Our agency equips police bomb disposal teams, who run their machines themselves and pay for the repairs.
We need a tracked bomb disposal robot with a gripper, lights and a raised camera, so that nobody has to walk up to a suspect object.

1. Quantity: 100 a year, at a build cost of no more than EUR 30,000 each.
2. The builder is a sheet-metal and machining shop. The budget covers one purpose-made mould and no other shaped tooling.
3. Stowed size: at most 1,200 mm long, 700 mm wide and 900 mm high. Mass: at most 95 kg, for van ramps.
4. Driving: 7 km/h on level ground, 20° ramps, 150 mm kerbs, and 50 mm of free height under the body.
5. Lifting: 15 kg at full reach, with the gripper's tips at least 650 mm ahead of the tracks at a height of 450 mm; 30 kg close in.
6. The gripper must reach from the floor to a height of 1.7 m.
7. It must hold objects up to 130 mm wide, turned to any angle, and the operator must see the grip throughout.
8. A power failure must not drop the load. A stop button on the outside must cut all drives within 1 second.
9. Two hours of mixed work from two batteries of the type in our depots: 12 V, 18 Ah, 181 x 77 x 167 mm, 5.3 kg each.
10. Crews change batteries in the field without tools and without lifting more than 8 kg.
11. Control by radio or by a lead, with views ahead, astern and from above.
12. Work in rain and mud.
13. Two holders for our existing accessories, up to 3 kg each. Their round spigots are 21.5 mm across and up to 70 mm long, with a locking groove 5.5 mm wide, centred 11 mm below the shoulder.
14. Our workshops must be able to take the gripper's arm off without dismantling the rest.

# The design

## Loads that could tip it

I work with a machine mass of 82 kg. The arm carries its load 1,531 mm from the shoulder at full reach: 147 N × 1.531 m = 225 N m. With the arm drawn in and the claw hanging, 30 kg act at 902 mm: 294 N × 0.902 m = 265 N m.

With the shoulder 362 mm behind the middle, the 15 kg lie 844 mm ahead of the front axles. That is 15 × 0.844 = 12.7 kg m, so the machine's centre of mass must stay 12.7 / 82 = 155 mm behind those axles. This governs the layout.

## Weight at the back, claw at the front

| Choice | Taken | Rejected, and why |
|---|---|---|
| Aiming | Fixed rear hinge; the tracks turn the robot | Central turret: sideways, 15 × (1.531 − 0.255) = 19.1 kg m stand against 82 × 0.255 = 20.9, before the arm's own weight swings out |
| Reach | 300 mm telescopic slide | Elbow 600 mm behind the wrist: 147 × 0.929 = 137 N m, so a second large joint drive |
| Track drive | Toothed belt, 300 N tension | Friction: at a coefficient of 0.1 in mud, a 520 N pull needs about 1.4 kN on the slack side |
| Batteries | Upright between the towers, under their own hatch | Front bay, 355 mm further forward: 10.6 × 355 / 82 moves the centre of mass 46 mm toward the load |

Two towers stand on the hull's lid, the boom on the right and a lamp arm on the left. A bridge between them carries the camera mast. Their inner faces are 169.6 mm apart, which admits a 160 mm hatch opening; the two batteries take 154 mm.

With 30 kg close in, the load turns the lid about its rear latches with 294 × 0.940 = 276 N m, or 0.49 kN at the front edge. Foam cannot carry that, so the lid's front edge lands on a ledge of the front deck.

## What each axis needs and has

| Axis | Need | Available |
|---|---|---|
| Tracks | 275 N on 20°, plus about 75 N rolling | 2 × 24 N m / 0.1146 m = 419 N rated |
| Shoulder | 265 N m plus the arm | 4,000 N × 0.140 m = 560 N m when level; the shortest lever, 91 mm, comes at 70° up, where 15 kg ask at most 109 N m |
| Slide | 15 kg with the claw held level and the boom about 43° up: 311 N of lift and guide friction; wrist and claw come on top | 400 N |
| Wrist | 147 × 0.329 = 48 N m plus the claw | 55 N m |
| Roll | 15 kg, 75 mm off centre: 11 N m | 15 N m |
| Jaws | 30 kg by friction | 1,800 N on the crosshead, about 250 N at each pad |
| Lamp arm | 2 kg at 170 mm: 3.3 N m | 15 N m |
| Lamp swivel, pan, tilt | Small, nearly balanced heads | 1 N m each |

The slide's friction assumes 0.2 on acetal. With the arm level and straight, its guides, 200 mm apart, bear 560 and 707 N.

Each track has a 500 W motor, a 10:1 gearhead and a 12:24 chain, which give 180 rpm at the wheel. Its 36 gaps move 720 mm of belt per turn: 2.16 m/s.

## Boom, wrist and claw

The outer tube is 76 × 51 × 2 mm. At the actuator's lug the load bends it with 155 N m, or 15 MPa. The inner tube, 38 × 38 × 2 mm, sees 110 N m at the nose, or 34 MPa. Acetal guides run between them, and shims and fitted pads take up the tolerance of extruded tube.

A worm set turns the wrist. The claw's spindle runs in a 6807 ball bearing with a polymer bush 60 mm behind it. With 15 kg across the claw the ball bearing carries 147 × 197.5 / 60 = 484 N, against a static rating of 3.35 kN.

Cranks and rockers form parallelograms, so the pads stay parallel up to 150 mm apart. Two grip cameras stand a quarter turn apart, so the jaws never hide the pads from both.

At the point of tipping each front wheel carries 97 × 9.81 / 2 = 476 N. With up to 1.1 kN from the track across it, that makes 1.2 kN. Its outer 6204 bearing then sees 1.2 × 49 / 18 = 3.3 kN, against 6.6 kN static.

## One mould, and otherwise cut metal

At 100 a year the money doesn't pay for casting tools. The one mould goes to the track's tread, cured on to a bought toothed belt, which saves winding a cord carcass.

| Pieces | Material | Process, and what it asks |
|---|---|---|
| Hull, lid, trays | 5052-H32 sheet | Laser and brake; constant thickness, open bends; hull and lid TIG welded |
| Tower cheeks, hatch cover | 6061-T6 plate | Laser; flat profiles, the cheeks' holes finished in jigs |
| Claw housing, knuckles, the mast's foot and bridge | 6061-T6 | Milled; pockets open to an end or side |
| Boom tubes | 6061-T6 box section | Sawn and drilled; the actuator's lug welded under the outer one |
| Jaws, cranks, wheel hubs | 7075-T6 | Milled or laser cut |
| Wheels | HDPE | Turned; drive gaps milled |
| Track tread | Natural rubber | Moulded; parts at mid-belt, tapered lugs |
| Boom slider, nose bush | Acetal | Milled from both ends |
| Axles, hinge pins | Stainless 420 | Turned |
| Wrist shaft | 42CrMo4 | Turned, squares milled |
| Roll gears | 16MnCr5 | Hobbed, case-hardened, bore ground |
| Hinge bushes, crosshead | Phosphor bronze | Turned; milled |
| Lid and hatch gaskets, battery pads | Foam | Laser cut |

Motors, actuators, the worm set, bearings, chains, slip rings, drivers, cameras, lamps and plugs are bought.

## Power, leads and the stop

The batteries in series give 24 V through a 125 A fuse and a contactor. The stop button tells the controller to ramp down; a relay drops the contactor and the track brakes 0.5 s later, whatever the controller does.

The arms' feeds cross the hinge axes, so their length stays constant. A cable chain follows the slide, and every boom lead plugs into one fused junction box.

## Building and repairing it

1. Weld and coat the hull; fit axles, motors, wheels and tracks.
2. Lower in the wired electronics tray, then close the front deck.
3. Build up the lid with towers, lamp arm and mast, and latch it down.
4. Pin on the boom; add wrist, claw and leads.
5. Drop in the batteries last, exactly as crews do in the field.

To remove the boom, take its weight in a sling, unplug its feed, undo the actuator's bolt, ease two thumb screws and push out the hinge pin. Lifting the loaded lid is a workshop job.

## Where it stands against the brief

| Need | Verdict |
|---|---|
| EUR 30,000 | Not costed; bought drives, cut stock and a bought belt carcass serve it, but the prices of bought parts and the shop's hours must be added up before release |
| One mould | Met: the tread's |
| Stowed size | Met: about 1,065 × 598 × 788 mm |
| 95 kg | Met on the estimate of 82 kg; to be weighed |
| 7 km/h | Met by gearing: 7.8 km/h |
| 20° ramp | Met for rated pull; balance to be tested |
| 150 mm kerb | Missed forwards, at an estimated 77 mm; about 157 mm in reverse, to be tested. The drive axles must move back on longer tracks, but the 1,200 − 1,065 = 135 mm left is too little: reverse gains its height from 2 × 70 = 140 mm, the centre of mass lying an estimated 70 mm behind the middle, and the drives' weight would move back too. The boom must also be stowed higher with its claw turned in, and the length this frees be worked out |
| 50 mm under the body | Met: 58 mm, under the rail brackets |
| 15 kg, 650 mm ahead | Reach met: 727 mm. Load to be tested; only at a standstill or creeping, with the controller limiting reach and speed |
| 30 kg close in | Shoulder has the torque; the claw must hang, which it can with the boom up to 25° above the level; smooth objects need a pad friction of 0.59, to be tested. Wet rubber may give only 0.3, which asks 294 / (2 × 0.3) = 490 N at each pad: the jaw drive must press at least twice as hard, its hold on wet objects be tested, and its added weight be checked at the wrist and the slide |
| Floor to 1.7 m | Met: floor to 1.9 m |
| 130 mm objects, any angle, in view | Size and angle met: 150 mm, endless roll. View past a held object, from two grip cameras, to be tested |
| Load held without power | To be tested: shoulder and roll have brakes; slide, wrist and jaws rely on friction in screw and worm. To hold, the slide's screw needs a friction of 3 / (π × 10.5) = 0.09 and the wrist's worm 1.5 / 18 = 0.08, which grease and jolts can undercut; if any of the three creeps, its motor must get a spring brake |
| Stop within 1 s | Met: 0.5 s by relay |
| Two hours | To be tested: 432 Wh allow 216 W on average at nameplate capacity. Lead-acid batteries give less when emptied in two hours, so the average draw must be worked out and set against their maker's two-hour figure |
| Battery change | Met with both arms stowed: two wing nuts, two plugs, 5.3 kg a lift |
| Radio or lead, views | Both controls and the views provided; range to be tested. The radio's video switch also has a wired output, since by radio alone the pictures would fail where the lead is needed most. Supply, data and picture take 3 × 2 = 6 of the lead's 8 poles, and the pendant has a screen |
| Rain and mud | To be tested |
| Accessories | To be tested: both 22 mm sockets take the spigot. Directly on its tower, the left one's mouth would begin 26 mm behind the hinge, under the lamp arm's tail, which reaches 43 mm back. A 30 mm spacer puts it at 26 + 30 = 56 mm, 13 mm clear. Room for the accessories' bodies, behind the tail on the left and behind the boom's hinge on the right, is to be tested |
| Arm removal | Met |

The rearward weight that holds the load costs kerb height going forwards, and stairs with 200 mm risers are ruled out. Wrist and slide aren't yet shown to carry 15 kg: the wrist needs an estimated 52 of its 55 N m, and the slide has 400 − 311 = 89 N left for wrist and claw. These must be weighed, with the stronger jaw drive, and both sums redone before release; an axis that falls short needs a stronger motor.

The model that follows doesn't yet have the longer tracks, the boom stowed higher with its claw turned in or the stronger jaw drive. All three hold up its release, the jaws above all, since a suspect object could slip from them.

design.py (build123d, millimetres) builds the pieces and their assembly, and ends with product, the parts list, where each made piece names the folder of its shop programs. Part 1 of 6:

FILE: design.py
"""Tracked bomb disposal robot with a telescopic claw boom, a tool arm and a camera mast. X to its right, Y forward, Z up."""
from functools import cache
from math import asin, atan2, cos, degrees, dist, hypot, pi, radians, sin, sqrt, tan

from build123d import *


# Running gear
AXLE_Z, AXLE_PITCH, TRACK_X = 133, 325, 255
WHEEL_R, BELT_T, BELT_W, LUG_H, LUGS = 113.2, 5.8, 72, 14, 32  # the drive wheel's rim is that of a DIN 7721 T20 pulley of 36 teeth
BELT_PITCH, BELT_TEETH, TOOTH_H, TOOTH_W, TOOTH_TIP, TOOTH_FLANK = 20, 101, 5, 25, 6.5, 20
DRIVE_TEETH, GAP_W, GAP_R, WHEEL_WEB, WHEEL_SLEEVE_D = 36, 11.5, 4.1, 6, 11
GUIDE_Y, GUIDE_SCREW_PITCH, GUIDE_STRAP_W, GUIDE_STRAP_T = 28.5, 14, 18, 4
WHEEL_BOLT_CIRCLE, HOUSING_BOLT_CIRCLE = 116, 76
CARCASS_T, TENSION_TRAVEL, TENSION_Y, TENSION_RISE, TENSION_SCREW_L, TAKE_UP_T = 3, 20, 212, 16, 120, 6
HOUSING_R, BARREL_R, AXLE_BEARINGS, TAKE_UP_BEARINGS, CIRCLIP_GROOVE = 44, 28, (-2, 22), (4, 22), (49.5, 36, 37.85)
SETTING = 1.5  # the slots of the motor plates go so far each way
RAIL_Y, RAIL_Z = AXLE_PITCH / 2, 208
CHAIN_PITCH, CHAIN_CENTRES, CHAIN_X, AXLE_TEETH, MOTOR_TEETH = 9.525, 64, 174, 24, 12
MOTOR_Y, MOTOR_X, POST_L = CHAIN_CENTRES - AXLE_PITCH, 155, 31

# Hull
HULL_X, HULL_Y, FLOOR_Y = 195, 400, 315
FLOOR_Z, KNEE_Z, WALL_Z, RIM_Z, LID_Z, DECK_Z = 68, 128, 214, 220, 226, 226
SIDE_T, PAN_T, LID_T, SEAM_Y = 4, 2.5, 3, 165
LEDGE_X, LEDGE_Y = HULL_X - 11, SEAM_Y - 4  # the deck's ledge under the lid, 1 clear of the gasket
RIB_X, RIB_Y, CROSS_RIB_Y, RIB = 168, (-355, 135), (-320, -226, 70), (3, 25)
LATCH_X, LATCH_STUD_Z, LATCH_SCREW_Z, HOOK_X, HOOK_Y = 126, (147, 187), 236, 110, 132
LATCH_T, LATCH_TOP, LATCH_LIFT, HANDLE_AT, HATCH_VENT_AT, FRONT_VENT_AT, VENT_D = 8, 27, 3, (0, 115), (0, 100), (160, -120), 25
BATTERY, BATTERY_Y, BATTERY_TRAY_T = (77, 181, 167), -105, 1.5  # upright between the towers, and as far back as the motors allow, against tipping
BATTERY_Z = FLOOR_Z + PAN_T + BATTERY_TRAY_T
BATTERY_PAD, BATTERY_GAP = (80, 16, 8), 6  # foam takes up the 2 mm by which a battery may be larger or smaller
POLE_RECESS, POLE_H, LIFTING_STRAP, HAND_LOOP, BAY_WALL, BAY_PAD_Z = (26, 14), 10, (25, 1), (110, 9), 55, 42
PLUG, PLUG_X, PLUG_Z, PLUG_POLE, LID_PLUG, LID_PLUG_AT, SHELF = (37, 81, 17), 30, 172, 8, (40, 64, 26), (105, -16, 168), (50, 22, 8)
HATCH_Y, HATCH_HALF, COAMING_T, COAMING_R, COAMING_DROP = -78, (80, 122), 2, 3, 13  # the clear opening over the batteries and their plugs
COVER_HALF, COVER_T, HATCH_POST_Y, HATCH_POST_H, HATCH_STUD_L, HATCH_SEAL, HATCH_SEAL_GAP = (84, 147), 6, 135, 25, 14, (7, 6), 4
TRAY_Z, TRAY_T, TRAY_X, TRAY_FRONT, BOARD_Z = 76, 1.5, 165, 310, 86
FRONT_CAMERA_Z, FRONT_CAMERA, FIRING_AT, FIRING_UNIT = 180, (30, 30), (-20, -248), (56, 40, 36)

# The two towers; their points are (forward, up) from the hinge
POST_X, HINGE_Z, HINGE_D, HINGE_PLAY, KNUCKLE_HALF = 124, 445, 20, 0.04, 25
BUSH_D, BUSH_L, BUSH_FLANGE = 24, 20, (30, 4)
BUSH_BORE = HINGE_D + 0.05  # E6, as in ISO 4379, which closes to H8 when the bush is pressed in
CHEEK_IN, CHEEK_T, BLOCK_T, BACK_T, BACK_TOP = KNUCKLE_HALF + BUSH_FLANGE[1] + 0.2, 10, 20, 6, 380
CHEEK_OUT, CHEEK_FOOT, CHEEK_REAR, CHEEK_NECK = CHEEK_IN + CHEEK_T, LID_Z - HINGE_Z, -15, 18
CHEEK_BEAM, CHEEK_TOE, BOOM_ANCHOR, TOOL_ANCHOR, ANCHOR_D, ANCHOR_EYE, ANCHOR_BOLT_L, ANCHOR_SHIM_T = 44, (470, 24), (50, -135), (232, -190), 12, 24, 80, 1.2
ANCHOR_GROOVE, TOOL_SPACER_L = (9, 27.9, 29.05), 15.5  # for the DIN 6799 clips of the left anchor
BLOCK_SPAN, BLOCK_TOP, LOBE_SPAN, LOBE_BOTTOM = (-20, CHEEK_NECK), 15, (-32, 28), -74
SOCKET_D, SOCKET_BORE, SOCKET_Z, SOCKET_SCREW_Z, SOCKET_CAP = 32, 22, (305, 385), 374, (38, 13)
SOCKET_Y, CAP_STEM_D, CAP_GROOVE_W = CHEEK_REAR - BACK_T - SOCKET_D / 2, 10, 5.5
SOCKET_SPACER = (12, 30, 60)  # across, rearward, up
# Actuators: length between the eyes when closed, stroke, diameters of tube, rod and motor, the motor's length and its distance from the rod
BOOM_ACTUATOR, TOOL_ACTUATOR = (400, 200, 38, 20, 44, 120, 42), (240, 100, 26, 14, 30, 70, 30)

# Boom; its sizes run from the tail of the inner tube
BOOM_RISE, BOOM_RANGE, BOOM_HINGE = 4, (-10, 70), (-282, 10)
BOOM_SIZE, BOOM_WALL, BOOM_R, BOOM_DROP = (76, 51), 2, 3, 12.5
BOOM_REAR, BOOM_FRONT, INNER_SIZE, INNER_END, STROKE, SLIDER_REAR = -250, 500, 38, 530, 300, -38
KNUCKLE_TONGUE, LUG_EYE, LUG_L, LUG_BASE, LUG_HALF, LUG_BOLT_L, WRIST_SQUARE = 78, (198, -75), 80, 6, 19.8, 40, 12
WRIST_TONGUE, NOSE_SEAT_Y = 75, -23.9
TUBE_PLAY, GUIDE_PAD, SLIDER_PAD_U, NOSE_PAD_U, SHIM_PITCH = 0.8, (18, 4.4), -12, BOOM_FRONT - 12, 12  # for the tolerance of extruded tube
DRAG_Z, DRAG_W, DRAG_H, DRAG_FLOOR, DRAG_LOOP, DRAG_END_Y, CHAIN_TRAY_T = -3, 28, 16, 33, (-20, 58), 121, 1.5
POST_TOP, POST_LEG, POST_T, POST_WING, CLAW_CAMERA_AT, CAMERA_SPACER = 200, 40, 3, (68, 144, 38), (552, 153), 10
DRAG_SLOT, CLIP_D, CLIP_REACH, CLIP_T, BOOM_LEAD_AT, BOOM_LEAD_D = 11, (14, 7), 8, 2, (-130, -32), 20
JUNCTION_U, JUNCTION_Y, JUNCTION_H, JUNCTION_WALL, JUNCTION_FLOOR, JUNCTION_LID_T = (-86, 18), (-48, 3), 24, 4, 2, 1.5
ARM_FUSES, ARM_FUSES_AT, ARM_FUSES_SEAT = (44, 22, 14), (-36, -16), 6
WRIST_U, WRIST_W, WRIST_HALF, WRIST_TEETH, WRIST_CENTRES, WRIST_R = 620, 10, 21, 36, 36, 38
CLAW_HALF, CLAW_REAR, CLAW_TOP, CLAW_NOSE, PALM_Z, PIVOT_Z = 28, 71, 29, 173, 205, 249
CLAW_WALL, CLAW_CEILING, SPINDLE_R, SPINDLE_BORE, SPINDLE_REAR, ROLL_HOME_Z = 156, 24, 17.5, 26.1, 112, 146
CLAW_PLUG_AT, CLAW_DRIVER_Y = (-12, 146), 17.5
GRIP_CAMERA, GRIP_CAMERA_Z, GRIP_CAMERA_R, GRIP_LEAD_Z, CAMERA_BAR, CAMERA_BAR_Z = (26, 40), 135, 56, 119, (5, 8), 146
ROLL_TEETH, PINION_TEETH, BACKLASH, ROLL_GEAR_Z = 48, 22, 0.06, CLAW_NOSE - 10  # module 1
ROLL_SEAT_D, ROLL_SEAT, ROLL_GROOVE = 46.995, (15, 22), (48.2, 1.6)  # 47 K7 for the 6807 bearing, its place in the nose, and the groove for an SB 47 snap ring
ROLL_BUSH, BULKHEAD_Z, BULKHEAD_LEAD_AT, HOME_LEAD_AT = (30, 34, 10), (125, 136.5), (-14.5, -16.5), (0, 21.5)  # the ISO 3547 bush at the spindle's tail
ROLL_GEAR_L, ROLL_HUB_D = 11, 38.6
GEAR_BORE, GEAR_KEYWAY, PINION_BORE, PINION_KEYWAY = 35.04, (4, 19.4), 8.03, (3, 5.4)
ROLL_CENTRES = (ROLL_TEETH + PINION_TEETH) / 2
PIVOT_X, HEEL, JAW_LINK_L, JAW_STROKE = 29, (-15.6, -9), 16, 24.5
CRANK_L, CRANK_LEAN, CRANK_T, ROCKER_AT, JAW_W, JAW_L, JAW_PAD = 60, 20, 8, (18, -7), 16, 96, (32, 3)
PALM_CHEEK, TONGUE_W, TONGUE_TOP = (6.5, 12.5), 11, 10
CROSSHEAD_Z, CROSSHEAD_X = PIVOT_Z + HEEL[1] - JAW_LINK_L, PIVOT_X + HEEL[0]
JAW_STOP_Z = CROSSHEAD_Z + JAW_STROKE + TONGUE_TOP + 1.5

# Mast, and what stands under it
MAST_Y, MAST_D, FOOT_TOP, MAST_TOP = -362, 36, 408, 556
BRIDGE_X, BRIDGE_Y, BRIDGE_Z, BRIDGE_T, BRIDGE_END, BRIDGE_LIP = POST_X - CHEEK_OUT, (-29, 36), (320, 346), 8, 16, 6
BRIDGE_TOP, POD_D, POD_BORE, POD_BOTTOM, POD_FLOOR, POD_PAD = BRIDGE_Z[1], 50, 34, 288, 5, 32
BOX_X, BOX_REAR, BOX_FRONT, BOX_TOP, BOX_WALL, PANEL_T = 68, -30, 92, 251, 6, 4
BOX_FLOOR, PANEL_Z = LID_Z + BOX_WALL, BOX_TOP + 0.8
FEED_PLUG_AT, FEED_OUTLET, VENT_AT, SWITCH_AT, SWITCH_GLAND_AT = (47, -10), (0, 26, 35), (-15, -16), (52, -10), (14, -16)
MAST_GLAND_AT, TETHER_GLAND_AT, FIRING_GLAND_AT, CHARGER_AT = (0, 9), (-24, 14), (-28, 74), (28, 74)
YOKE_Z, YOKE_IN, YOKE_T, TILT_Z, CAMERA_RISE = 630, 31, 20, 747, 10
TILT_CENTRES, PULLEY_W, PULLEY_FLANGE = 77.75, 7.5, (28, 0.5)  # for a GT2 belt of 216 on 20 and 40 teeth
TILT_MOTOR_Z = TILT_Z - TILT_CENTRES
PAN_WEB, PAN_KEY_Z, PAN_RING_Z, PAN_LEAD_Z, YOKE_SET_Z, YOKE_LEAD_Z, TILT_HOME_R = 567, 577, 583, 607.5, 641, 650, 20
SPEAKER_Z, REAR_CAMERA_Z, AERIAL_Z, KNOB_Z, STOP_Z, GLAND_Z = 418, 379, 472, 543, 313, 240
TERMINAL_Y, SENSOR_LEAD_Z, MICROPHONE_AT, HARNESS_AT = 52, 393, (16, 0), (0, 22)
SENSOR_SEAL, SEAL_GROOVE, WEEP_D, WEEP_Z = (20, 1.5), (2.2, 1.15), 3, 350
ROD_AERIAL_X, STUB_AERIAL_X, AERIAL_SWING, TETHER_AT, TETHER_SWING = 37, 75, -25, (-52, -10), -8

# Tool arm; its sizes run from its hinge
TOOL_RISE, TOOL_RANGE, KNUCKLE_TOP, KNUCKLE_NOSE, KNUCKLE_JAW = 45, (0, 80), 20, 16, (52, -25, -9)
TOOL_EYE, TOOL_EYE_D = (-33, -19), 6
FRAME_U, FRAME_V, FRAME_IN, FRAME_T, FRAME_BAR = (22, 131), (-14, 16), KNUCKLE_HALF + 0.05, 6, 8
MOTOR_FACE, SWIVEL_PLATE_T, PILLAR_D, PILLAR_Z, COUPLING = 76, 3, 6, 13, (18, 81, 97)
CONNECTOR, CONNECTOR_AT, CONNECTOR_PLUGS = (42, 24, 18), (45, -25), (-10, 10)
LAMP_HEAD_TOP, SWIVEL_AT, SWIVEL_R, SWIVEL_T, SWIVEL_STOP_R = 178, (3, -6), 30, 14, 22
SWIVEL_D, SWIVEL_FLAT, SWIVEL_BUSH, COUPLING_SCREW_U = 8, 3.5, (10, 10, 15, 1), 88
LAMPS = [(240, -47, 34), (244, -6, 40), (240, 35, 34)]  # along the arm, across it, diameter
OUTLET = (0, -26, 33)  # where the lead leaves an angled plug
PLUG_L = {8: 26, 12: 38, 16: 46}  # of a straight plug, by its socket's thread

CLEAR = {2.5: 2.9, 3: 3.4, 4: 4.5, 5: 5.5, 6: 6.6, 8: 9}
PITCH = {2.5: 0.45, 3: 0.5, 4: 0.7, 5: 0.8, 6: 1, 8: 1.25, 10: 1.5, 12: 1.5}
KEY_PLAY = 0.05  # DIN 6885 keyways in hubs, D10
TIGHT, SEAT = {3: 2.98, 4: 3.98, 6: 5.98}, 0.005  # reamed holes for m6 dowels; what a bearing seat has more in radius
CUT, SIDES, CENTRE = Mode.SUBTRACT, (-1, 1), [(0, 0)]
X, Y, Z = Vector(1, 0, 0), Vector(0, 1, 0), Vector(0, 0, 1)
ALONG_X, ALONG_Y = Plane.YZ, Plane.ZX  # their points are (y, z) and (z, x)


def polar(r, angle, x=0, y=0):
    return x + r * cos(radians(angle)), y + r * sin(radians(angle))


def circle_of(d, count, start=45, x=0, y=0):
    return [polar(d / 2, start + 360 * k / count, x, y) for k in range(count)]


def grid(xs, ys):
    return [(x, y) for x in xs for y in ys]


def both(v, middle=0):
    return middle - v, middle + v


def mirrored(points, about=0):
    return [*points, *((2 * about - x, *rest) for x, *rest in reversed(points))]


def at(origin, z=Z, x=None):
    """A place: its origin, and where its Z and X axes point."""
    return Plane(origin, x_dir=x or (Y if abs(Vector(z).X) > 0.9 else X), z_dir=z).location


# Hole patterns that two pieces share
HULL_LINE = mirrored([(-HULL_Y, WALL_Z), (-HULL_Y, KNEE_Z), (-FLOOR_Y, FLOOR_Z)])
MOTOR_POSTS, MOTOR_BOLTS = grid(both(35), both(45)), circle_of(65, 4)
RAIL_BOLTS, WALL_SCREWS = grid(both(24.5), both(45, AXLE_Z)) + [(0, 122)], grid((-178, 0, 178), [140])
RAIL_SCREWS, TENSION_SCREWS, HOOK_SCREWS, LATCH_SCREWS = both(25), both(13), both(11), both(13)
TAKE_UP_STUDS, HANDLE_SCREWS, LATCH_SIDE_SCREW = grid((-35, 5), both(39)), grid([0], both(60)), [(8, 18)]
DECK_SCREWS = grid(both(183), (176, 282, 389)) + grid(both(62), (174, 389))
TRAY_SCREWS, TRAY_GUIDES, PLUG_SCREWS = grid(both(TRAY_X - 7), (8, 140)), grid(both(TRAY_X - 12), [TRAY_FRONT - 12]), grid(both(9.5), [20])
BATTERY_X, BATTERY_POLES, HATCH_POSTS = both(BATTERY[0] / 2), grid([(POLE_RECESS[0] - BATTERY[0]) / 2], both((BATTERY[1] - POLE_RECESS[0]) / 2)), grid([0], both(HATCH_POST_Y))
TRACK_DRIVERS, POWER_BOARD_AT, CONTROL_BOARD_AT = grid(both(118), [135]), (0, 180), (0, 262)
CONTACTOR_AT, FUSE_AT, BRANCH_AT, SERVICE_AT, RADIO_AT = (-118, 230), (-68, 102), (-26, 102), (18, 102), (118, 245)
TRACK_DRIVER, CONTACTOR, FUSE, BRANCH, SERVICE, RADIO = (70, 100, 30, 4), (56, 44, 48, 2), (24, 56, 25, 1), (54, 56, 32, 4), (28, 56, 25, 2), (60, 64, 22, 4)  # sizes, and terminals in a row
RETURN_BAR_AT, RELAY_AT, LEAD_PLUG_AT, RETURN_BAR, RELAY, LEAD_PLUG = (72, 34), (-70, 34), (-132, 34), (76, 34, 22, 4), (44, 34, 40, 2), (28, 34, 22, 2)
TRAY_UNITS = [*((p, TRACK_DRIVER) for p in TRACK_DRIVERS), (CONTACTOR_AT, CONTACTOR), (FUSE_AT, FUSE), (BRANCH_AT, BRANCH), (SERVICE_AT, SERVICE), (RADIO_AT, RADIO),
              (RETURN_BAR_AT, RETURN_BAR), (RELAY_AT, RELAY), (LEAD_PLUG_AT, LEAD_PLUG)]
UNIT_SCREWS = [(x, y + s * (size[1] / 2 + 5)) for (x, y), size in TRAY_UNITS for s in SIDES]
BOARD, BOARD_HOLES = (156, 74, 1.6), grid(both(73), both(32))
POWER_PLUGS = {"battery": (-60, -26), "switches": (-44, -26), "contactor": (-26, -26), "brakes": (-9, -26), "lamps and mast cameras": (14, -26), "radio": (34, -26), "front camera": (50, -26), "control board": (-12, 26),
               "stop relay": (10, 30), "arm": (-62, 31), "tether": (-49, 31)}
CONTROL_PLUGS = {"drive supply": (-62, 14), "pan": (-40, 29), "tilt": (-21, 29), "camera head": (10, 17), "speaker": (48, 17), "microphone": (60, 17), "programmer": (-29, 1.5),
                 "drivers": (-58, -31), "arm": (-40, -31), "power board": (-12, -31), "tether": (30, -31), "radio": (54, -31)}
BOARD_SCREWS = [(x + dx, y + dy) for x, y in (POWER_BOARD_AT, CONTROL_BOARD_AT) for dx, dy in BOARD_HOLES]
CHEEK_MIDDLES, BLOCK_MIDDLES, FOOT_SCREWS_Y, BLOCK_SCREWS = both(CHEEK_IN + CHEEK_T / 2), both(CHEEK_OUT + BLOCK_T / 2), (5, 28, 150, 300, 450), grid([-2], (-30, -58))
TOWER_SCREWS, BACK_SCREWS = [(side + x, MAST_Y + y) for side in both(POST_X) for x, y in grid(CHEEK_MIDDLES, FOOT_SCREWS_Y)], grid(CHEEK_MIDDLES, (284, 345))
BRIDGE_SCREWS, BRIDGE_CLIP_SCREWS, POD_SCREWS = grid((-4, 24), [sum(BRIDGE_Z) / 2]), grid(both(51), [331]), grid(both(21), [0])
FOOT_Y, SLIDE_STOP_SCREW, FIRING_SCREWS = -35, [(0, STROKE + 8)], both(14)
PLATE_SHIM, KNUCKLE_SHIMS, SLIDER_SHIM_U, TONGUE_SHIM_U = (SLIDER_REAR - 6, -31), grid((BOOM_REAR + 15, BOOM_REAR + 63), [-BOOM_DROP]), 17, INNER_END - 14  # each lies round two screws
PLATE_SCREWS, KNUCKLE_SCREWS = ([(x, y + dy) for x, y in shims for dy in both(SHIM_PITCH / 2)] for shims in ([PLATE_SHIM], KNUCKLE_SHIMS))
TAIL_SHIM_U = INNER_END - WRIST_TONGUE + 8  # lies across the tail of the wrist's tongue, which the load presses against the tube's top
SLIDER_SCREWS, TONGUE_SCREWS = both(SHIM_PITCH / 2, SLIDER_SHIM_U), both(SHIM_PITCH / 2, TONGUE_SHIM_U)
TRAY_FOOT_SCREWS, NOSE_SCREWS = grid((458, 476), [FOOT_Y]), grid([FOOT_Y], both(12))
DRAG_SCREWS, DRAG_END_SCREWS = grid(both(7, DRAG_Z), [408]), grid(both(13, DRAG_END_Y), [DRAG_Z])
CHAIN_POST_SCREWS, CLAW_CAMERA_SCREWS = grid([554], both(10)), grid(CLAW_CAMERA_AT[:1], both(9, CLAW_CAMERA_AT[1]))
TRAY_STUDS, POST_STUD, ARM_FUSE_SCREWS = grid((170, 350), [-5]), [(84, 19)], grid(both(18), [0])
JUNCTION_SCREWS = grid(*((low + 3.5, high - 3.5) for low, high in (JUNCTION_U, JUNCTION_Y)))
WRIST_FLANGE, WRIST_COVER_SCREWS = grid(both(12, WRIST_CENTRES), both(16.5)), circle_of(67, 4)
FORK_SCREWS, CLAW_SCREWS, NOSE_DOWELS = grid((84, 122), both(12)), grid(both(22), [23]) + grid(both(21), [-53]), grid(both(22.5), [-26])
MOTOR_32_SCREWS, JAW_MOTOR_SCREWS, SMALL_MOTOR_SCREWS = circle_of(26, 4), grid(both(9.5), [0]), grid(both(7.5), [0])
PALM_SCREWS, GRIP_CAMERA_SCREWS, CLAW_DRIVER_SCREWS = [polar(22, a) for a in (60, 120, 240, 300)], grid([CAMERA_BAR_Z + CAMERA_BAR[1] / 2], both(14)), grid(both(7), [0])
GRIP_CAMERAS = [polar(GRIP_CAMERA_R, angle) for angle in both(45, 90)]
CRANK_TIP = polar(CRANK_L, 90 + CRANK_LEAN)
ROCKER_TIP = (CRANK_TIP[0] + ROCKER_AT[0], CRANK_TIP[1] + ROCKER_AT[1])
SLIP_RING_SCREWS, TERMINAL_SCREWS = grid(both(9.5), [0]), grid(both(44), [0])
BOX_SCREWS, PANEL_SCREWS = grid(both(30), (0, 72)), grid(both(BOX_X - 5.5), (BOX_REAR + 5.5, BOX_FRONT - 5.5))
FEED_PLUGS, PANEL_GLANDS = grid(both(FEED_PLUG_AT[0]), FEED_PLUG_AT[1:]), [SWITCH_GLAND_AT, MAST_GLAND_AT, TETHER_GLAND_AT, FIRING_GLAND_AT]
MAST_FOOT_SCREWS, EAR_SCREWS, GLANDS = grid(both(30), [4]), grid([390], both(32)), [19 * (k - 2.5) for k in range(6)]
YOKE_SCREWS, YOKE_COVER_SCREWS = grid(both(10), [YOKE_Z + 12]), grid([0], (YOKE_Z + 6, 708))
CAMERA_LID_SCREWS, TRUNNION_SCREWS, ZOOM_SCREWS = grid(both(27), (-53, 2, 57)), grid(both(8.5), [0]), grid([0], (-15, 35))
FRAME_SCREWS, HEAD_SCREWS, CONNECTOR_SCREWS = grid((31, 44), [-17]), [(-8, -18), (-8, 18), (10, 18)], grid([-FRAME_IN - FRAME_T / 2], both(15, CONNECTOR_AT[0]))
PILLARS = grid([0], both(PILLAR_Z))
LAMP_LID_SCREWS, LAMP_BAR_SCREWS = grid((106, 174), (-86, -40)), grid([LAMP_HEAD_TOP + SWIVEL_T / 2], both(14, SWIVEL_AT[1]))


def rounded_corner(before, corner, after, r):
    """The start, middle and end of the arc that rounds a corner."""
    ways = [atan2(p[1] - corner[1], p[0] - corner[0]) for p in (before, after)]
    half = ((ways[1] - ways[0] + pi) % (2 * pi) - pi) / 2
    leg, gap = r / tan(abs(half)), r / sin(abs(half)) - r
    return [polar(q, degrees(ways[0] + k * half), *corner[:2]) for k, q in enumerate((leg, gap, leg))]


def outline(points):
    """A face through corners (x, y) or (x, y, radius)."""
    area = sum(a[0] * b[1] - b[0] * a[1] for a, b in zip(points, [*points[1:], points[0]]))
    line = points if area > 0 else points[::-1]
    corners = [rounded_corner(a, b, c, b[2]) if b[2:] and b[2] else [b[:2]] for a, b, c in zip([line[-1], *line], line, [*line[1:], line[0]])]
    edges = []
    for here, then in zip(corners, [*corners[1:], corners[0]]):
        edges += [Edge.make_three_point_arc(*here)] if here[1:] else []
        edges += [Edge.make_line(here[-1], then[0])] if dist(here[-1], then[0]) > 1e-6 else []
    return Face(Wire(edges))


def panel(x0, x1, y0, y1, r=0):
    return outline([(x0, y0, r), (x1, y0, r), (x1, y1, r), (x0, y1, r)])


def slot(a, b, width):
    return band(a, width / 2, b, width / 2)


def annulus(bore, d):
    return Face(Wire.make_circle(d / 2), [Wire.make_circle(bore / 2)])


def curved_slot(r, half, width):
    """It runs round the origin, so many degrees to each side of the X axis."""
    inner, outer = ([polar(q, a) for a in (-half, 0, half)] for q in both(width / 2, r))
    ends = [(outer[k], polar(width / 2, s * (half + 90), *polar(r, s * half)), inner[k]) for k, s in zip((0, 2), SIDES)]
    return Face(Wire([Edge.make_three_point_arc(*points) for points in (outer, ends[1], inner[::-1], ends[0][::-1])]))


def strip(line, t, r):
    """The section of sheet t thick that lies to the left of the line, with bends of inside radius r."""
    ways = [atan2(b[1] - a[1], b[0] - a[0]) for a, b in zip(line, line[1:])]
    near, far = [], []
    for p, before, after in zip(line, [ways[0], *ways], [*ways, ways[-1]]):
        turn = (after - before + pi) % (2 * pi) - pi
        near.append((*p, turn and (r + t if turn > 0 else r)))
        far.append((*polar(t / cos(turn / 2), degrees(before + turn / 2) + 90, *p), turn and (r if turn > 0 else r + t)))
    return outline(near + far[::-1])


def gear_face(module, teeth):
    """Involute teeth of 20 degrees, one of them on the X axis."""
    r, base = module * teeth / 2, module * teeth / 2 * cos(radians(20))
    involute = lambda q: sqrt(max(q * q / base ** 2 - 1, 0)) - atan2(sqrt(max(q * q - base ** 2, 0)), base)
    half = lambda q: degrees((pi * module / 2 - BACKLASH) / (2 * r) + involute(r) - involute(q))
    root, tip = r - 1.25 * module, r + module
    radii = [root, *(max(root, base) + (tip - max(root, base)) * k / 3 for k in (1, 2)), tip]
    edges = []
    for a in (360 * k / teeth for k in range(teeth)):
        rising, falling = [polar(q, a - half(q)) for q in radii], [polar(q, a + half(q)) for q in radii[::-1]]
        edges += [Edge.make_spline(rising), Edge.make_line(rising[-1], falling[0]), Edge.make_spline(falling), Edge.make_line(falling[-1], polar(root, a + 360 / teeth - half(root)))]
    return Face(Wire(edges))


def band(a, ra, b, rb):
    """The face that a belt wraps round two wheels."""
    way = degrees(atan2(b[1] - a[1], b[0] - a[0]))
    spread = 90 - degrees(asin((ra - rb) / hypot(b[0] - a[0], b[1] - a[1])))
    back, nose = [polar(ra, way + q, *a) for q in (spread, 180, -spread)], [polar(rb, way + q, *b) for q in (-spread, 0, spread)]
    return Face(Wire([Edge.make_three_point_arc(*back), Edge.make_line(back[-1], nose[0]), Edge.make_three_point_arc(*nose), Edge.make_line(nose[-1], back[0])]))


def slab(face, z0, z1, plane=Plane.XY, mode=Mode.ADD):
    """Extrudes a sketch between two heights above the plane."""
    extrude(plane.offset(z0) * face, amount=z1 - z0, dir=plane.z_dir, mode=mode)


def boss(d, z0, z1, points=CENTRE, plane=Plane.XY, mode=Mode.ADD):
    with Locations(*(plane.location * Pos(x, y, (z0 + z1) / 2) for x, y in points)):
        Cylinder(d / 2, abs(z1 - z0), mode=mode)


def drill(d, z0, z1, points=CENTRE, plane=Plane.XY):
    boss(d, z0, z1, points, plane, CUT)


def countersink(m, top, bottom, points=CENTRE, plane=Plane.XY):
    """Clearance holes for ISO 10642 screws whose heads lie flush at the height top."""
    drill(CLEAR[m], top, bottom, points, plane)
    with Locations(*(plane.location * Pos(x, y, top) * Rot(180 * (top > bottom), 0, 0) for x, y in points)):
        Cone(1.12 * m, m / 2, 0.62 * m, align=(Align.CENTER, Align.CENTER, Align.MIN), mode=CUT)


def turned(points, mode=Mode.ADD):
    """Revolves corners (radius, z) about Z; a third number chamfers that corner."""
    line = []
    for before, (r, z, *size), after in zip([points[-1], *points], points, [*points[1:], points[0]]):
        line += [polar(size[0], degrees(atan2(q[1] - z, q[0] - r)), r, z) for q in (before, after)] if size else [(r, z)]
    revolve(Plane.XZ * outline(line), Axis.Z, mode=mode)


def keyseat(width, floor, z0, z1, side=1):
    """A round-ended seat for a DIN 6885 key, open toward +X or -X."""
    slab(slot((0, z0 + width / 2), (0, z1 - width / 2), width), side * floor, side * (floor + width), ALONG_X, CUT)


def keyway(width, top, z0, z1):
    slab(panel(0, top, *both((width + KEY_PLAY) / 2)), z0, z1, mode=CUT)


def square_hole(across, t):
    slab(panel(*both(across / 2), *both(across / 2), across / 8), 0, t, mode=CUT)


def square_end(across, z0, z1):
    slab(panel(-across, across, -across, across) - panel(*both(across / 2 - 0.05), *both(across / 2 - 0.05)), z0, z1, mode=CUT)


# ---------------------------------------------------------------- Hull and running gear

def make_hull_pan():
    with BuildPart() as pan:
        slab(strip(HULL_LINE, PAN_T, PAN_T), *both(HULL_X - SIDE_T))
        drill(6, -HULL_Y, PAN_T - HULL_Y, grid(LATCH_STUD_Z, both(LATCH_X)), ALONG_X)
        drill(FRONT_CAMERA[0] + 0.3, HULL_Y - PAN_T, HULL_Y, [(FRONT_CAMERA_Z, 0)], ALONG_X)
        drill(VENT_D, HULL_Y - PAN_T, HULL_Y, [FRONT_VENT_AT], ALONG_X)
        drill(5.4, -HULL_Y, PAN_T - HULL_Y, [(z, x) for x, z in WALL_SCREWS], ALONG_X)
        drill(7.1, FLOOR_Z, FLOOR_Z + PAN_T, TRAY_SCREWS + TRAY_GUIDES, ALONG_Y)
    return pan.part


def make_hull_side():
    with BuildPart() as side:
        slab(outline([(y, z, 2 * PAN_T * (z < WALL_Z)) for y, z in HULL_LINE]), 0, SIDE_T)
        drill(52.3, 0, SIDE_T, grid((-AXLE_PITCH, 0), [AXLE_Z]))
        drill(CLEAR[6], 0, SIDE_T, [p for y in (-AXLE_PITCH, 0) for p in circle_of(HOUSING_BOLT_CIRCLE, 4, 45, y, AXLE_Z)])
        drill(6, 0, SIDE_T, [(AXLE_PITCH + y, AXLE_Z + z) for y, z in TAKE_UP_STUDS])
        drill(CLEAR[6], 0, SIDE_T, [(s * RAIL_Y + y, z) for s in SIDES for y, z in RAIL_BOLTS] + [(MOTOR_Y + y, AXLE_Z + z) for y, z in MOTOR_POSTS]
              + [(TENSION_Y, AXLE_Z + z) for z in TENSION_SCREWS])
    return side.part


def make_hull_rim():
    with BuildPart() as rim:
        slab(panel(*both(HULL_X), *both(HULL_Y), 2), WALL_Z, RIM_Z)
        for y0, y1 in ((20 - HULL_Y, SEAM_Y - 15), (SEAM_Y + 17, HULL_Y - 20)):
            slab(panel(*both(HULL_X - 20), y0, y1, 8), WALL_Z, RIM_Z, mode=CUT)
        drill(6, WALL_Z, RIM_Z, DECK_SCREWS)
    return rim.part


def make_front_deck():
    """The lid's front edge lands on its ledge, which takes the boom's load off the gasket."""
    with BuildPart() as deck:
        slab(panel(*both(HULL_X), SEAM_Y + 1, HULL_Y, 3), RIM_Z, DECK_Z)
        slab(panel(*both(LEDGE_X), LEDGE_Y, HULL_Y, 2), RIM_Z, LID_Z - LID_T)
        drill(CLEAR[6], RIM_Z, DECK_Z, DECK_SCREWS)
    return deck.part


def hatch_outline(margin):
    return panel(*both(HATCH_HALF[0] + margin), *both(HATCH_HALF[1] + margin), COAMING_R + max(margin, 0))


def make_lid():
    under = LID_Z - LID_T
    with BuildPart() as lid:
        slab(panel(*both(HULL_X), -HULL_Y, SEAM_Y - 1, 3), under, LID_Z)
        drill(CLEAR[5], under, LID_Z, [(s * HOOK_X + x, HOOK_Y) for s in SIDES for x in HOOK_SCREWS] + [(x, MAST_Y + y) for x, y in BOX_SCREWS] + TOWER_SCREWS)
        countersink(4, under, LID_Z, [(s * LATCH_X + x, 8 - HULL_Y) for s in SIDES for x in LATCH_SCREWS])
        drill(30, under, LID_Z, [(HARNESS_AT[0], MAST_Y + HARNESS_AT[1])])  # harness
        drill(CLEAR[4], under, LID_Z, [(FIRING_AT[0] + x, FIRING_AT[1]) for x in FIRING_SCREWS])
        slab(Pos(0, HATCH_Y) * hatch_outline(COAMING_T + 0.2), under, LID_Z, mode=CUT)
        drill(CLEAR[6], under, LID_Z, [(x, HATCH_Y + y) for x, y in HATCH_POSTS])
        drill(CLEAR[5], under, LID_Z, [(HANDLE_AT[0] + x, HANDLE_AT[1] + y) for y, x in HANDLE_SCREWS])
    return lid.part


COAMING_LINE = mirrored([(-HATCH_HALF[0], 0), (-HATCH_HALF[0], HATCH_HALF[1])])


def make_hatch_coaming():
    """Two of these frame the battery hatch; they pass through the lid and are welded all round under it."""
    with BuildPart() as coaming:
        slab(strip(COAMING_LINE, COAMING_T, COAMING_R), -COAMING_DROP, HATCH_POST_H - HATCH_SEAL_GAP)
    return coaming.part


def make_hatch_cover():
    """Two wing nuts draw it down on to its posts; its pads hold the batteries down."""
    with BuildPart() as cover:
        slab(panel(*both(COVER_HALF[0]), *both(COVER_HALF[1]), 16), 0, COVER_T)
        drill(7, 0, COVER_T, HATCH_POSTS)
        drill(VENT_D, 0, COVER_T, [HATCH_VENT_AT])  # lets out the batteries' gas
    return cover.part


def make_hatch_gasket():
    """EPDM foam under the cover; the coaming's edge squeezes it from 6 to 4."""
    (width, t), margin = HATCH_SEAL, COVER_HALF[0] - HATCH_HALF[0]
    with BuildPart() as gasket:
        slab(hatch_outline(margin) - hatch_outline(margin - width), 0, t)
    return gasket.part


def make_lid_rib():
    """Keeps the lid flat on its gasket."""
    with BuildPart() as rib:
        slab(panel(*both(RIB[0] / 2), *RIB_Y), -RIB[1], 0)
    return rib.part


def make_cross_rib():
    """Stiffens the lid between the towers."""
    with BuildPart() as rib:
        slab(panel(*both(RIB_X - RIB[0] / 2), *both(RIB[0] / 2)), -RIB[1], 0)
    return rib.part


def make_lid_gasket():
    """EPDM foam, 8 wide and 4.5 thick; the lid squeezes it to 3."""
    with BuildPart() as gasket:
        slab(panel(*both(HULL_X - 11), 11 - HULL_Y, SEAM_Y - 5, 17), 0, 4.5)
        slab(panel(*both(HULL_X - 19), 19 - HULL_Y, SEAM_Y - 13, 9), 0, 4.5, mode=CUT)
    return gasket.part


def make_lid_hook():
    """Hanging on slack screws, its toe slides freely under the rim's cross bar; the screws then draw the lid down on to the deck's ledge."""
    drop = LID_Z - LID_T - WALL_Z
    with BuildPart() as hook:
        slab(outline([(-10, 0), (14, 0), (14, -drop, 3.5), (24, -drop), (30, -drop - 2), (30, -drop - 6), (-10, -drop - 6)]), -17, 17, ALONG_X)
        drill(5, 0, -drop - 6, grid(HOOK_SCREWS, [0]))
    return hook.part


def make_latch_strap():
    """The draw screw in its top pulls the lid down until the latch block lands on it."""
    top = LID_Z + LATCH_TOP
    with BuildPart() as strap:
        slab(outline(mirrored([(-26, KNEE_Z, 3), (-26, LID_Z - 1, 2), (-21, LID_Z - 1), (-21, top, 3)])), 0, LATCH_T)
        slab(slot((0, LATCH_SCREW_Z), (0, LATCH_SCREW_Z + LATCH_LIFT), CLEAR[6]), 0, LATCH_T, mode=CUT)
        drill(CLEAR[6], 0, LATCH_T, grid([0], LATCH_STUD_Z))
        drill(5, LATCH_SCREW_Z + LATCH_LIFT, top, [(LATCH_T / 2, 0)], ALONG_Y)
    return strap.part


def make_latch_block():
    rear = -LATCH_T - 6
    with BuildPart() as latch:
        slab(outline([(rear, 0), (16, 0), (16, 32, 2), (rear + 4, 32), (rear, 25)]), -22, 22, ALONG_X)
        slab(panel(-LATCH_T - 0.2, 0, 0, LATCH_TOP), -22, 22, ALONG_X, CUT)
        countersink(6, rear, -LATCH_T, [(LATCH_SCREW_Z - LID_Z, 0)], ALONG_Y)
        drill(6, 0, 16, [(LATCH_SCREW_Z - LID_Z, 0)], ALONG_Y)
        drill(CLEAR[5], LATCH_TOP, 32, [(0, -LATCH_T / 2)])
        drill(4, 0, 12, grid(LATCH_SCREWS, [8]))
        for s in SIDES:
            drill(4, s * 22, s * 11, LATCH_SIDE_SCREW, ALONG_X)
    return latch.part


BAY_X, BAY_Y = BATTERY[0] + BATTERY_GAP, BATTERY[1] / 2 + BATTERY_GAP
BATTERY_TRAY_LINE = [(-BAY_Y - BATTERY_TRAY_T, BAY_WALL), (-BAY_Y - BATTERY_TRAY_T, -BATTERY_TRAY_T), (BATTERY[1] / 2, -BATTERY_TRAY_T)]
TRAY_REAR, TRAY_TOP = BATTERY_Y + BAY_Y, LID_PLUG_AT[2] - TRAY_Z
TRAY_LINE = [(TRAY_REAR + SHELF[1], TRAY_TOP), (TRAY_REAR, TRAY_TOP), (TRAY_REAR, 0), (TRAY_FRONT, 0)]

def make_battery_tray():
    """The lifting straps lie in its slots, and the stops stand in its windows."""
    with BuildPart() as tray:
        slab(strip(BATTERY_TRAY_LINE, BATTERY_TRAY_T, 2), *both(TRAY_X))
        for s, x in zip(SIDES, BATTERY_X):
            slab(panel(s * (BAY_X - 5), s * (TRAY_X - 14), -72, 72, 10), -BATTERY_TRAY_T, 0, ALONG_Y, CUT)
            slab(panel(*both(LIFTING_STRAP[0] / 2 + 4, x), -BATTERY[1] / 2 - LIFTING_STRAP[1], BAY_Y, 2), -BATTERY_TRAY_T, 0, ALONG_Y, CUT)
    return tray.part


def make_battery_stop():
    """Angle 20 x 15 x 3."""
    with BuildPart() as stop:
        slab(outline([(0, 0), (15, 0), (15, 3), (3, 3), (3, 20), (0, 20)]), -45, 45)
    return stop.part


def make_battery_pad():
    """EPDM foam."""
    with BuildPart() as pad:
        slab(panel(*both(BATTERY_PAD[0] / 2), *both(BATTERY_PAD[1] / 2)), 0, BATTERY_PAD[2])
    return pad.part


def make_electronics_tray():
    """A drawer whose rear wall closes the battery bay and carries the plugs of batteries and lid. Its slots slide under two shoulder screws, and all its other screws lie under the lid."""
    shelf_x, shelf_y, _ = LID_PLUG_AT
    with BuildPart() as tray:
        slab(strip(TRAY_LINE, TRAY_T, 2), *both(TRAY_X), ALONG_X)
        for s in SIDES:
            slab(panel(TRAY_TOP - SHELF[2], TRAY_TOP + SHELF[2], shelf_x + s * SHELF[0] / 2, s * HULL_X, 2), TRAY_REAR, TRAY_FRONT, ALONG_Y, CUT)
        for x, y in TRAY_GUIDES:
            slab(outline(mirrored([(x - 6, TRAY_FRONT), (x - 3, TRAY_FRONT - 5), (x - 3, y - 3, 3)], x)), 0, TRAY_T, mode=CUT)
        drill(4.2, TRAY_TOP - TRAY_T, TRAY_TOP, [(shelf_x + x, shelf_y + y) for x, y in PLUG_SCREWS])
        drill(4.2, TRAY_REAR, TRAY_REAR + TRAY_T, [(PLUG_Z - TRAY_Z - y, middle + x) for middle in both(PLUG_X) for x, y in PLUG_SCREWS], ALONG_Y)
        drill(CLEAR[4], 0, TRAY_T, TRAY_SCREWS)
        drill(5.4, 0, TRAY_T, UNIT_SCREWS)
        drill(4.2, 0, TRAY_T, BOARD_SCREWS)
        for _, y in (POWER_BOARD_AT, CONTROL_BOARD_AT):
            slab(panel(-62, 62, *both(26, y), 8), 0, TRAY_T, mode=CUT)
    return tray.part


def circuit_board():
    with BuildPart() as board:
        slab(panel(*both(BOARD[0] / 2), *both(BOARD[1] / 2)), 0, BOARD[2])
        drill(3.2, 0, BOARD[2], BOARD_HOLES)
    return board.part


def make_power_board():
    """Converters, fuses and the switches of contactor, brakes and lamps."""
    return circuit_board()


def make_control_board():
    """Processor, inclinometer, links, audio and the bridges of pan and tilt."""
    return circuit_board()


def make_axle_housing():
    """Takes two 6204 bearings, a DIN 472 ring and a 20 x 47 x 7 lip seal."""
    groove, low, high = CIRCLIP_GROOVE
    with BuildPart() as housing:
        turned([(20.5, -5), (26, -5, 0.5), (26, 0), (HOUSING_R, 0), (HOUSING_R, 9, 0.5), (BARREL_R, 9), (BARREL_R, 45, 0.5), (23.5, 45, 0.7),
                (23.5, high), (groove / 2, high), (groove / 2, low), (23.5, low), (23.5, AXLE_BEARINGS[0]), (20.5, AXLE_BEARINGS[0])])
        drill(6, 0, 9, circle_of(HOUSING_BOLT_CIRCLE, 4))
    return housing.part


def make_take_up_housing():
    """Carries a front axle and slides on studs outside the closed hull; an open spanner reaches its nuts behind the wheel."""
    with BuildPart() as housing:
        slab(outline([(-54, -47, 8), (30, -47, 14), (30, 47, 14), (-54, 47, 8)]), 0, TAKE_UP_T)
        slab(outline([(-BARREL_R, -BARREL_R, 22), (BARREL_R, -BARREL_R, BARREL_R), (BARREL_R, BARREL_R, BARREL_R), (-BARREL_R, BARREL_R, 22)]), TAKE_UP_T, 45)
        drill(47, TAKE_UP_BEARINGS[0], 45)
        drill(41, 2, TAKE_UP_BEARINGS[0])
        drill(*CIRCLIP_GROOVE)
        for x, y in TAKE_UP_STUDS:
            slab(slot(*grid(both(TENSION_TRAVEL / 2, x), [y]), CLEAR[6]), 0, TAKE_UP_T, mode=CUT)
    return housing.part


def stub_axle(bearings, driven=False):
    r, (first, second) = 10 + SEAT, bearings
    inner = [(0, -26.5), (8.99, -26.5, 0.5), (8.99, -7), (r, -7, 0.3)] if driven else [(0, first - 1), (r, first - 1, 0.5)]
    with BuildPart() as axle:
        turned([*inner, (r, first + 14), (12.5, first + 14), (12.5, second), (r, second), (r, 47, 0.3), (8.99, 47), (8.99, 72.5, 0.5), (0, 72.5)])
        keyseat(6, 5.5, 51, 69)
        drill(6, 72.5, 54)
        if driven:
            keyseat(6, 5.5, -25.5, -7.5)
            drill(6, -26.5, -8)
        else:
            drill(12, first - 1, 40)
    return axle.part


def make_drive_axle():
    return stub_axle(AXLE_BEARINGS, driven=True)


def make_idler_axle():
    return stub_axle(AXLE_BEARINGS)


def make_take_up_axle():
    return stub_axle(TAKE_UP_BEARINGS)


def make_wheel_hub():
    """Five arms take the wheel's bolts."""
    bolts = circle_of(WHEEL_BOLT_CIRCLE, 5, 90)
    arms = [(*polar(r, 90 + 72 * k + a), corner) for k in range(5) for r, a, corner in ((66.5, -7.5, 7), (66.5, 7.5, 7), (27, 36, 14))]
    with BuildPart() as hub:
        boss(36, 47, 73)
        slab(outline(arms), 52, 60)
        drill(18, 47, 73)
        keyway(6, 11.8, 47, 73)
        drill(8, 52, 60, bolts)
    return hub.part


def end_cap(d, t, m):
    with BuildPart() as cap:
        turned([(0, 0), (d / 2, 0), (d / 2, t, 1), (0, t)])
        countersink(m, t, 0)
    return cap.part


def make_axle_cap():
    return end_cap(28, 6, 6)


def make_tension_block():
    """Its screw's head and lock nut lie in the open between two wheels."""
    with BuildPart() as block:
        slab(panel(-10, 10, -20, 20), 0, 24)
        drill(6, 0, 16, grid([0], TENSION_SCREWS))
        drill(8, -10, 10, [(0, TENSION_RISE)], ALONG_X)
    return block.part


def track_place(step, count=LUGS, r=WHEEL_R + BELT_T / 2):
    """The place on the inside of the belt that lies so many lugs or teeth on from the lowest point of the rear wheel; Z points outward."""
    run = 2 * AXLE_PITCH
    half, s = divmod(step * 2 * (run + pi * r) / count, run + pi * r)
    angle = degrees(max(s - run, 0) / r) - 90
    return Rot(0, 0, 180 * half) * at((*polar(WHEEL_R, angle, min(s, run) - AXLE_PITCH), 0), (*polar(1, angle), 0), (*polar(1, angle + 90), 0))


STRAP_PLACES = [track_place(k + 0.5) for k in range(1, LUGS, 2)]
GUIDE_PLACES = [place * Rot(0, 0, turn) * Pos(0, GUIDE_Y, 0) for place in STRAP_PLACES for turn in (0, 180)]


def belt_ply(inside, outside):
    slab(slot(*grid(both(AXLE_PITCH), [0]), 2 * (WHEEL_R + outside)) - slot(*grid(both(AXLE_PITCH), [0]), 2 * (WHEEL_R + inside)), *both(BELT_W / 2))


def guide_holes():
    with Locations(*GUIDE_PLACES):
        Cylinder(CLEAR[6] / 2, 3 * BELT_T, mode=CUT)


def make_track(pierced=True):
    """The tread, cured on to the carcass; the holes go through both afterwards."""
    with BuildPart() as lug:
        loft([Plane.XY.offset(BELT_T - 2) * panel(-18, 18, *both(BELT_W / 2 - 0.5)), Plane.XY.offset(BELT_T + LUG_H) * panel(-11, 11, -29, 29)])
    with BuildPart() as track:
        belt_ply(CARCASS_T, BELT_T)
        with Locations(*(track_place(k) for k in range(LUGS))):
            add(lug.part)
        if pierced:
            guide_holes()
    return track.part


def track_carcass(pierced=True):
    """Eighteen of its teeth share the drive wheel's pull, 520 N at most; its tension of 300 N only keeps them seated."""
    with BuildPart() as tooth:
        flank = [(-TOOTH_TIP / 2 - (TOOTH_H + z) * tan(radians(TOOTH_FLANK)), z) for z in (CARCASS_T / 2, -TOOTH_H)]
        slab(outline([(z, x) for x, z in mirrored(flank)]), *both(TOOTH_W / 2), ALONG_Y)
    with BuildPart() as carcass:
        belt_ply(0, CARCASS_T)
        with Locations(*(track_place(k, BELT_TEETH, DRIVE_TEETH * BELT_PITCH / 2 / pi) for k in range(BELT_TEETH))):
            add(tooth.part)
        if pierced:
            guide_holes()
    return carcass.part


def wheel_section(r):
    rim = [(97, -34, 2), (102, -20.5), (r, -19, 2), (r, 19, 2), (102, 20.5), (97, 34, 2)]
    return [(18.1, 0, 0.5), (92, 0, 3), (92, -34), *rim, (86, 34), (85, WHEEL_WEB, 3), (18.1, WHEEL_WEB)]


def make_drive_wheel():
    """Its gaps are 3 deeper than the track's teeth and open at both sides, so that mud is pressed out."""
    slope = tan(radians(TOOTH_FLANK))
    gap = outline([*grid([WHEEL_R + 1], both(GAP_W / 2 + slope)), (WHEEL_R - GAP_W / 2 / slope, 0, GAP_R)])
    with BuildPart() as drive_wheel:
        turned(wheel_section(WHEEL_R))
        slab(Sketch([Rot(0, 0, 360 * k / DRIVE_TEETH) * gap for k in range(DRIVE_TEETH)]), -21, 21, mode=CUT)
        drill(WHEEL_SLEEVE_D + 0.1, 0, WHEEL_WEB, circle_of(WHEEL_BOLT_CIRCLE, 5, 90))
    return drive_wheel.part


def make_wheel():
    """It runs on the tips of the track's teeth."""
    with BuildPart() as wheel:
        turned(wheel_section(WHEEL_R - TOOTH_H))
        drill(WHEEL_SLEEVE_D + 0.1, 0, WHEEL_WEB, circle_of(WHEEL_BOLT_CIRCLE, 5, 90))
    return wheel.part


def make_guide_strap():
    """Clamps the belt on to two guide blocks and keeps them upright."""
    with BuildPart() as strap:
        slab(panel(*both(GUIDE_STRAP_W / 2), *both(BELT_W / 2)), 0, GUIDE_STRAP_T)
        countersink(6, GUIDE_STRAP_T, 0, grid([0], both(GUIDE_Y)))
    return strap.part


def make_guide_block():
    with BuildPart() as block:
        slab(panel(-12, 12, -7.5, 7.5), -10, 0)
        drill(6, -10, 0)
        drill(4, -7.5, 7.5, grid([-5], both(GUIDE_SCREW_PITCH / 2)), ALONG_Y)
    return block.part


def make_guide_plate():
    with BuildPart() as plate:
        slab(outline(mirrored([(-13, 4, 2), (-13, -12, 8), (-8, -32, 5)])), 0, 4)
        drill(CLEAR[4], 0, 4, grid(both(GUIDE_SCREW_PITCH / 2), [-5]))
    return plate.part


def make_track_rail():
    top = AXLE_Z + WHEEL_R - TOOTH_H - RAIL_Z
    with BuildPart() as rail:
        slab(outline(mirrored([(-38, 0), (-44, 12, 8), (-78, 12), (-112, top - 5), (-112, top - 2), (-98, top)])), -10, 10)
        drill(6, 0, 22, grid([0], RAIL_SCREWS), ALONG_Y)
    return rail.part


RAIL_BRACKET_LINE = [(77, RAIL_Z), (0, RAIL_Z), (0, 58)]


def make_rail_bracket():
    with BuildPart() as bracket:
        slab(strip(RAIL_BRACKET_LINE, 3, 3), -36, 36)
        slab(outline([(58, -54), (58, 54), (112, 36), (112, -36)]), 0, 3, ALONG_X)
        drill(CLEAR[6], 0, 3, [(z, y) for y, z in RAIL_BOLTS], ALONG_X)
        drill(CLEAR[6], RAIL_Z - 3, RAIL_Z, grid(RAIL_SCREWS, [TRACK_X - HULL_X]), ALONG_Y)
    return bracket.part


def make_motor_plate():
    """It slides on its posts to take up the chain."""
    with BuildPart() as plate:
        slab(panel(-44, 44, -54, 54, 8), 0, 5)
        drill(50.2, 0, 5)
        drill(CLEAR[5], 0, 5, MOTOR_BOLTS)
        for x, y in MOTOR_POSTS:
            slab(slot(*grid(both(SETTING, x), [y]), CLEAR[6]), 0, 5, mode=CUT)
    return plate.part


def make_motor_post():
    with BuildPart() as post:
        turned([(3, 0), (7, 0, 0.5), (7, POST_L, 0.5), (3, POST_L)])
    return post.part


# ---------------------------------------------------------------- Towers: X forward, Y up, Z along the hinge pin

def make_tower_cheek():
    """Carries the hinge pin and the actuator's anchor, and spreads their load along the lid."""
    (toe, toe_high), beam, (x, y) = CHEEK_TOE, CHEEK_FOOT + CHEEK_BEAM, BOOM_ANCHOR
    with BuildPart() as cheek:
        slab(outline([(CHEEK_REAR, CHEEK_FOOT), (toe, CHEEK_FOOT), (toe, CHEEK_FOOT + toe_high, 6), (TOOL_ANCHOR[0] + 30, beam, 200), (x + 62, beam, 50), (x + 22, y + 15, 120),
                      (CHEEK_NECK, -50, 40), (CHEEK_NECK, BLOCK_TOP, 15), (CHEEK_REAR, BLOCK_TOP, 14)]), *both(CHEEK_T / 2))
        drill(HINGE_D, *both(CHEEK_T / 2))
        drill(ANCHOR_D, *both(CHEEK_T / 2), [BOOM_ANCHOR, TOOL_ANCHOR])
        drill(6, *both(CHEEK_T / 2), BLOCK_SCREWS)
        drill(CLEAR[6], *both(CHEEK_T / 2), [(y, z - HINGE_Z) for y, z in BRIDGE_SCREWS])
        drill(5, CHEEK_FOOT, CHEEK_FOOT + 16, grid([0], FOOT_SCREWS_Y), ALONG_Y)
        drill(4, CHEEK_REAR, CHEEK_REAR + 13, [(z - HINGE_Z, 0) for _, z in BACK_SCREWS[:2]], ALONG_X)
    return cheek.part


def make_bearing_block():
    """Its thumb screw locks the hinge pin; with both screws eased the pin is pushed out and the arm comes off."""
    (rear, front), (lobe_rear, lobe_front) = BLOCK_SPAN, LOBE_SPAN
    with BuildPart() as block:
        slab(outline([(rear, BLOCK_TOP, 3), (front, BLOCK_TOP, 3), (front, -16, 7), (lobe_front, -30, 26), (lobe_front, LOBE_BOTTOM, 29), (lobe_rear, LOBE_BOTTOM, 29), (lobe_rear, -30, 26), (rear, -16, 7)]), *both(BLOCK_T / 2))
        drill(HINGE_D, *both(BLOCK_T / 2))
        drill(CLEAR[6], *both(BLOCK_T / 2), BLOCK_SCREWS)
        drill(6, rear, 0, plane=ALONG_X)
    return block.part


def make_tower_back():
    """X across, Y up from the floor."""
    with BuildPart() as back:
        slab(panel(*both(CHEEK_OUT), LID_Z + 0.5, BACK_TOP, 2), 0, BACK_T)
        drill(CLEAR[4], 0, BACK_T, BACK_SCREWS)
    return back.part


def make_accessory_socket():
    with BuildPart() as socket:
        boss(SOCKET_D, *SOCKET_Z)
        drill(SOCKET_BORE, *SOCKET_Z)
        drill(5, -SOCKET_D / 2, 0, [(SOCKET_SCREW_Z, 0)], ALONG_Y)
    return socket.part


def make_socket_spacer():
    """Sets the left socket back, clear of the tool arm's tail."""
    (wide, deep, high), middle = SOCKET_SPACER, sum(SOCKET_Z) / 2
    with BuildPart() as spacer:
        slab(panel(*both(wide / 2), *both(high / 2, middle)), BACK_T, BACK_T + deep)
    return spacer.part


def make_socket_cap():
    """Closes an empty socket, whose screw reaches into the groove of its spigot."""
    (d, high), spigot, (low, top) = SOCKET_CAP, SOCKET_BORE / 2 - 0.25, both(CAP_GROOVE_W / 2, SOCKET_SCREW_Z - SOCKET_Z[1])
    with BuildPart() as cap:
        turned([(0, low - 4), (spigot, low - 4, 1), (spigot, low), (CAP_STEM_D / 2, low), (CAP_STEM_D / 2, top), (spigot, top), (spigot, 0), (d / 2, 0, 0.5), (d / 2, high, 2.5), (0, high)])
    return cap.part


def make_hinge_pin():
    r, end = (HINGE_D - HINGE_PLAY) / 2, CHEEK_OUT + BLOCK_T
    with BuildPart() as pin:
        turned([(0, -end), (r, -end, 1), (r, end, 1), (0, end)])
    return pin.part


def make_anchor_pin():
    """Anchors the tool actuator. Its clips lie inside the tower, so that it ends flush beside the battery hatch."""
    (groove, low, high), r, end = ANCHOR_GROOVE, ANCHOR_D / 2 - 0.02, CHEEK_OUT - 0.2
    half = [(r, low), (groove / 2, low), (groove / 2, high), (r, high), (r, end, 0.8), (0, end)]
    with BuildPart() as pin:
        turned([*((q, -z, *size) for q, z, *size in reversed(half)), *half])
    return pin.part


def make_hinge_bush():
    """Pressed into the knuckle; its flange runs against the tower's cheek."""
    flange, t = BUSH_FLANGE
    with BuildPart() as bush:
        turned([(BUSH_BORE / 2, -BUSH_L, 0.5), (BUSH_D / 2 + 0.025, -BUSH_L, 0.5), (BUSH_D / 2 + 0.025, 0), (flange / 2, 0), (flange / 2, t, 0.5), (BUSH_BORE / 2, t, 0.5)])
    return bush.part


# ---------------------------------------------------------------- Boom: X runs along the inner tube

BOOM_Y, BOOM_Z = both(BOOM_SIZE[0] / 2, -BOOM_DROP), both(BOOM_SIZE[1] / 2)


def tube_room(y, z, datum, play, r):
    """The inside of a tube. What goes into it bears on its bottom and left walls; shims or pads take up the play at the other two."""
    return panel(y[0] + BOOM_WALL + datum, y[1] - BOOM_WALL - play, z[0] + BOOM_WALL + datum, z[1] - BOOM_WALL - play, r)


def boom_room(datum=0, play=TUBE_PLAY, r=2):
    return tube_room(BOOM_Y, BOOM_Z, datum, play, r)


def inner_room(y=0, play=TUBE_PLAY, r=2):
    return tube_room(both(INNER_SIZE / 2, y), both(INNER_SIZE / 2), 0, play, r)


def pad_seats(u, floor, d):
    """In the top and the right side."""
    drill(d, floor, BOOM_Y[1], [(0, u)], ALONG_Y)
    drill(d, floor, BOOM_Z[1], [(u, 0)])


def make_boom_knuckle():
    """Its tongue is screwed into the tail of the boom."""
    (x, y), (bottom, top) = BOOM_HINGE, BOOM_Y
    rear = x - (top - y)
    with BuildPart() as knuckle:
        slab(outline([(rear, top, top - y - 0.5), (BOOM_REAR, top), (BOOM_REAR, bottom), (x + 10, bottom, 8), (rear, y - 38, 8)]), *both(KNUCKLE_HALF))
        slab(boom_room(), BOOM_REAR, BOOM_REAR + KNUCKLE_TONGUE, ALONG_X)
        drill(BUSH_D, *both(KNUCKLE_HALF), [BOOM_HINGE])
        for s in SIDES:
            drill(5, s * KNUCKLE_HALF, s * 6, KNUCKLE_SCREWS)
    return knuckle.part
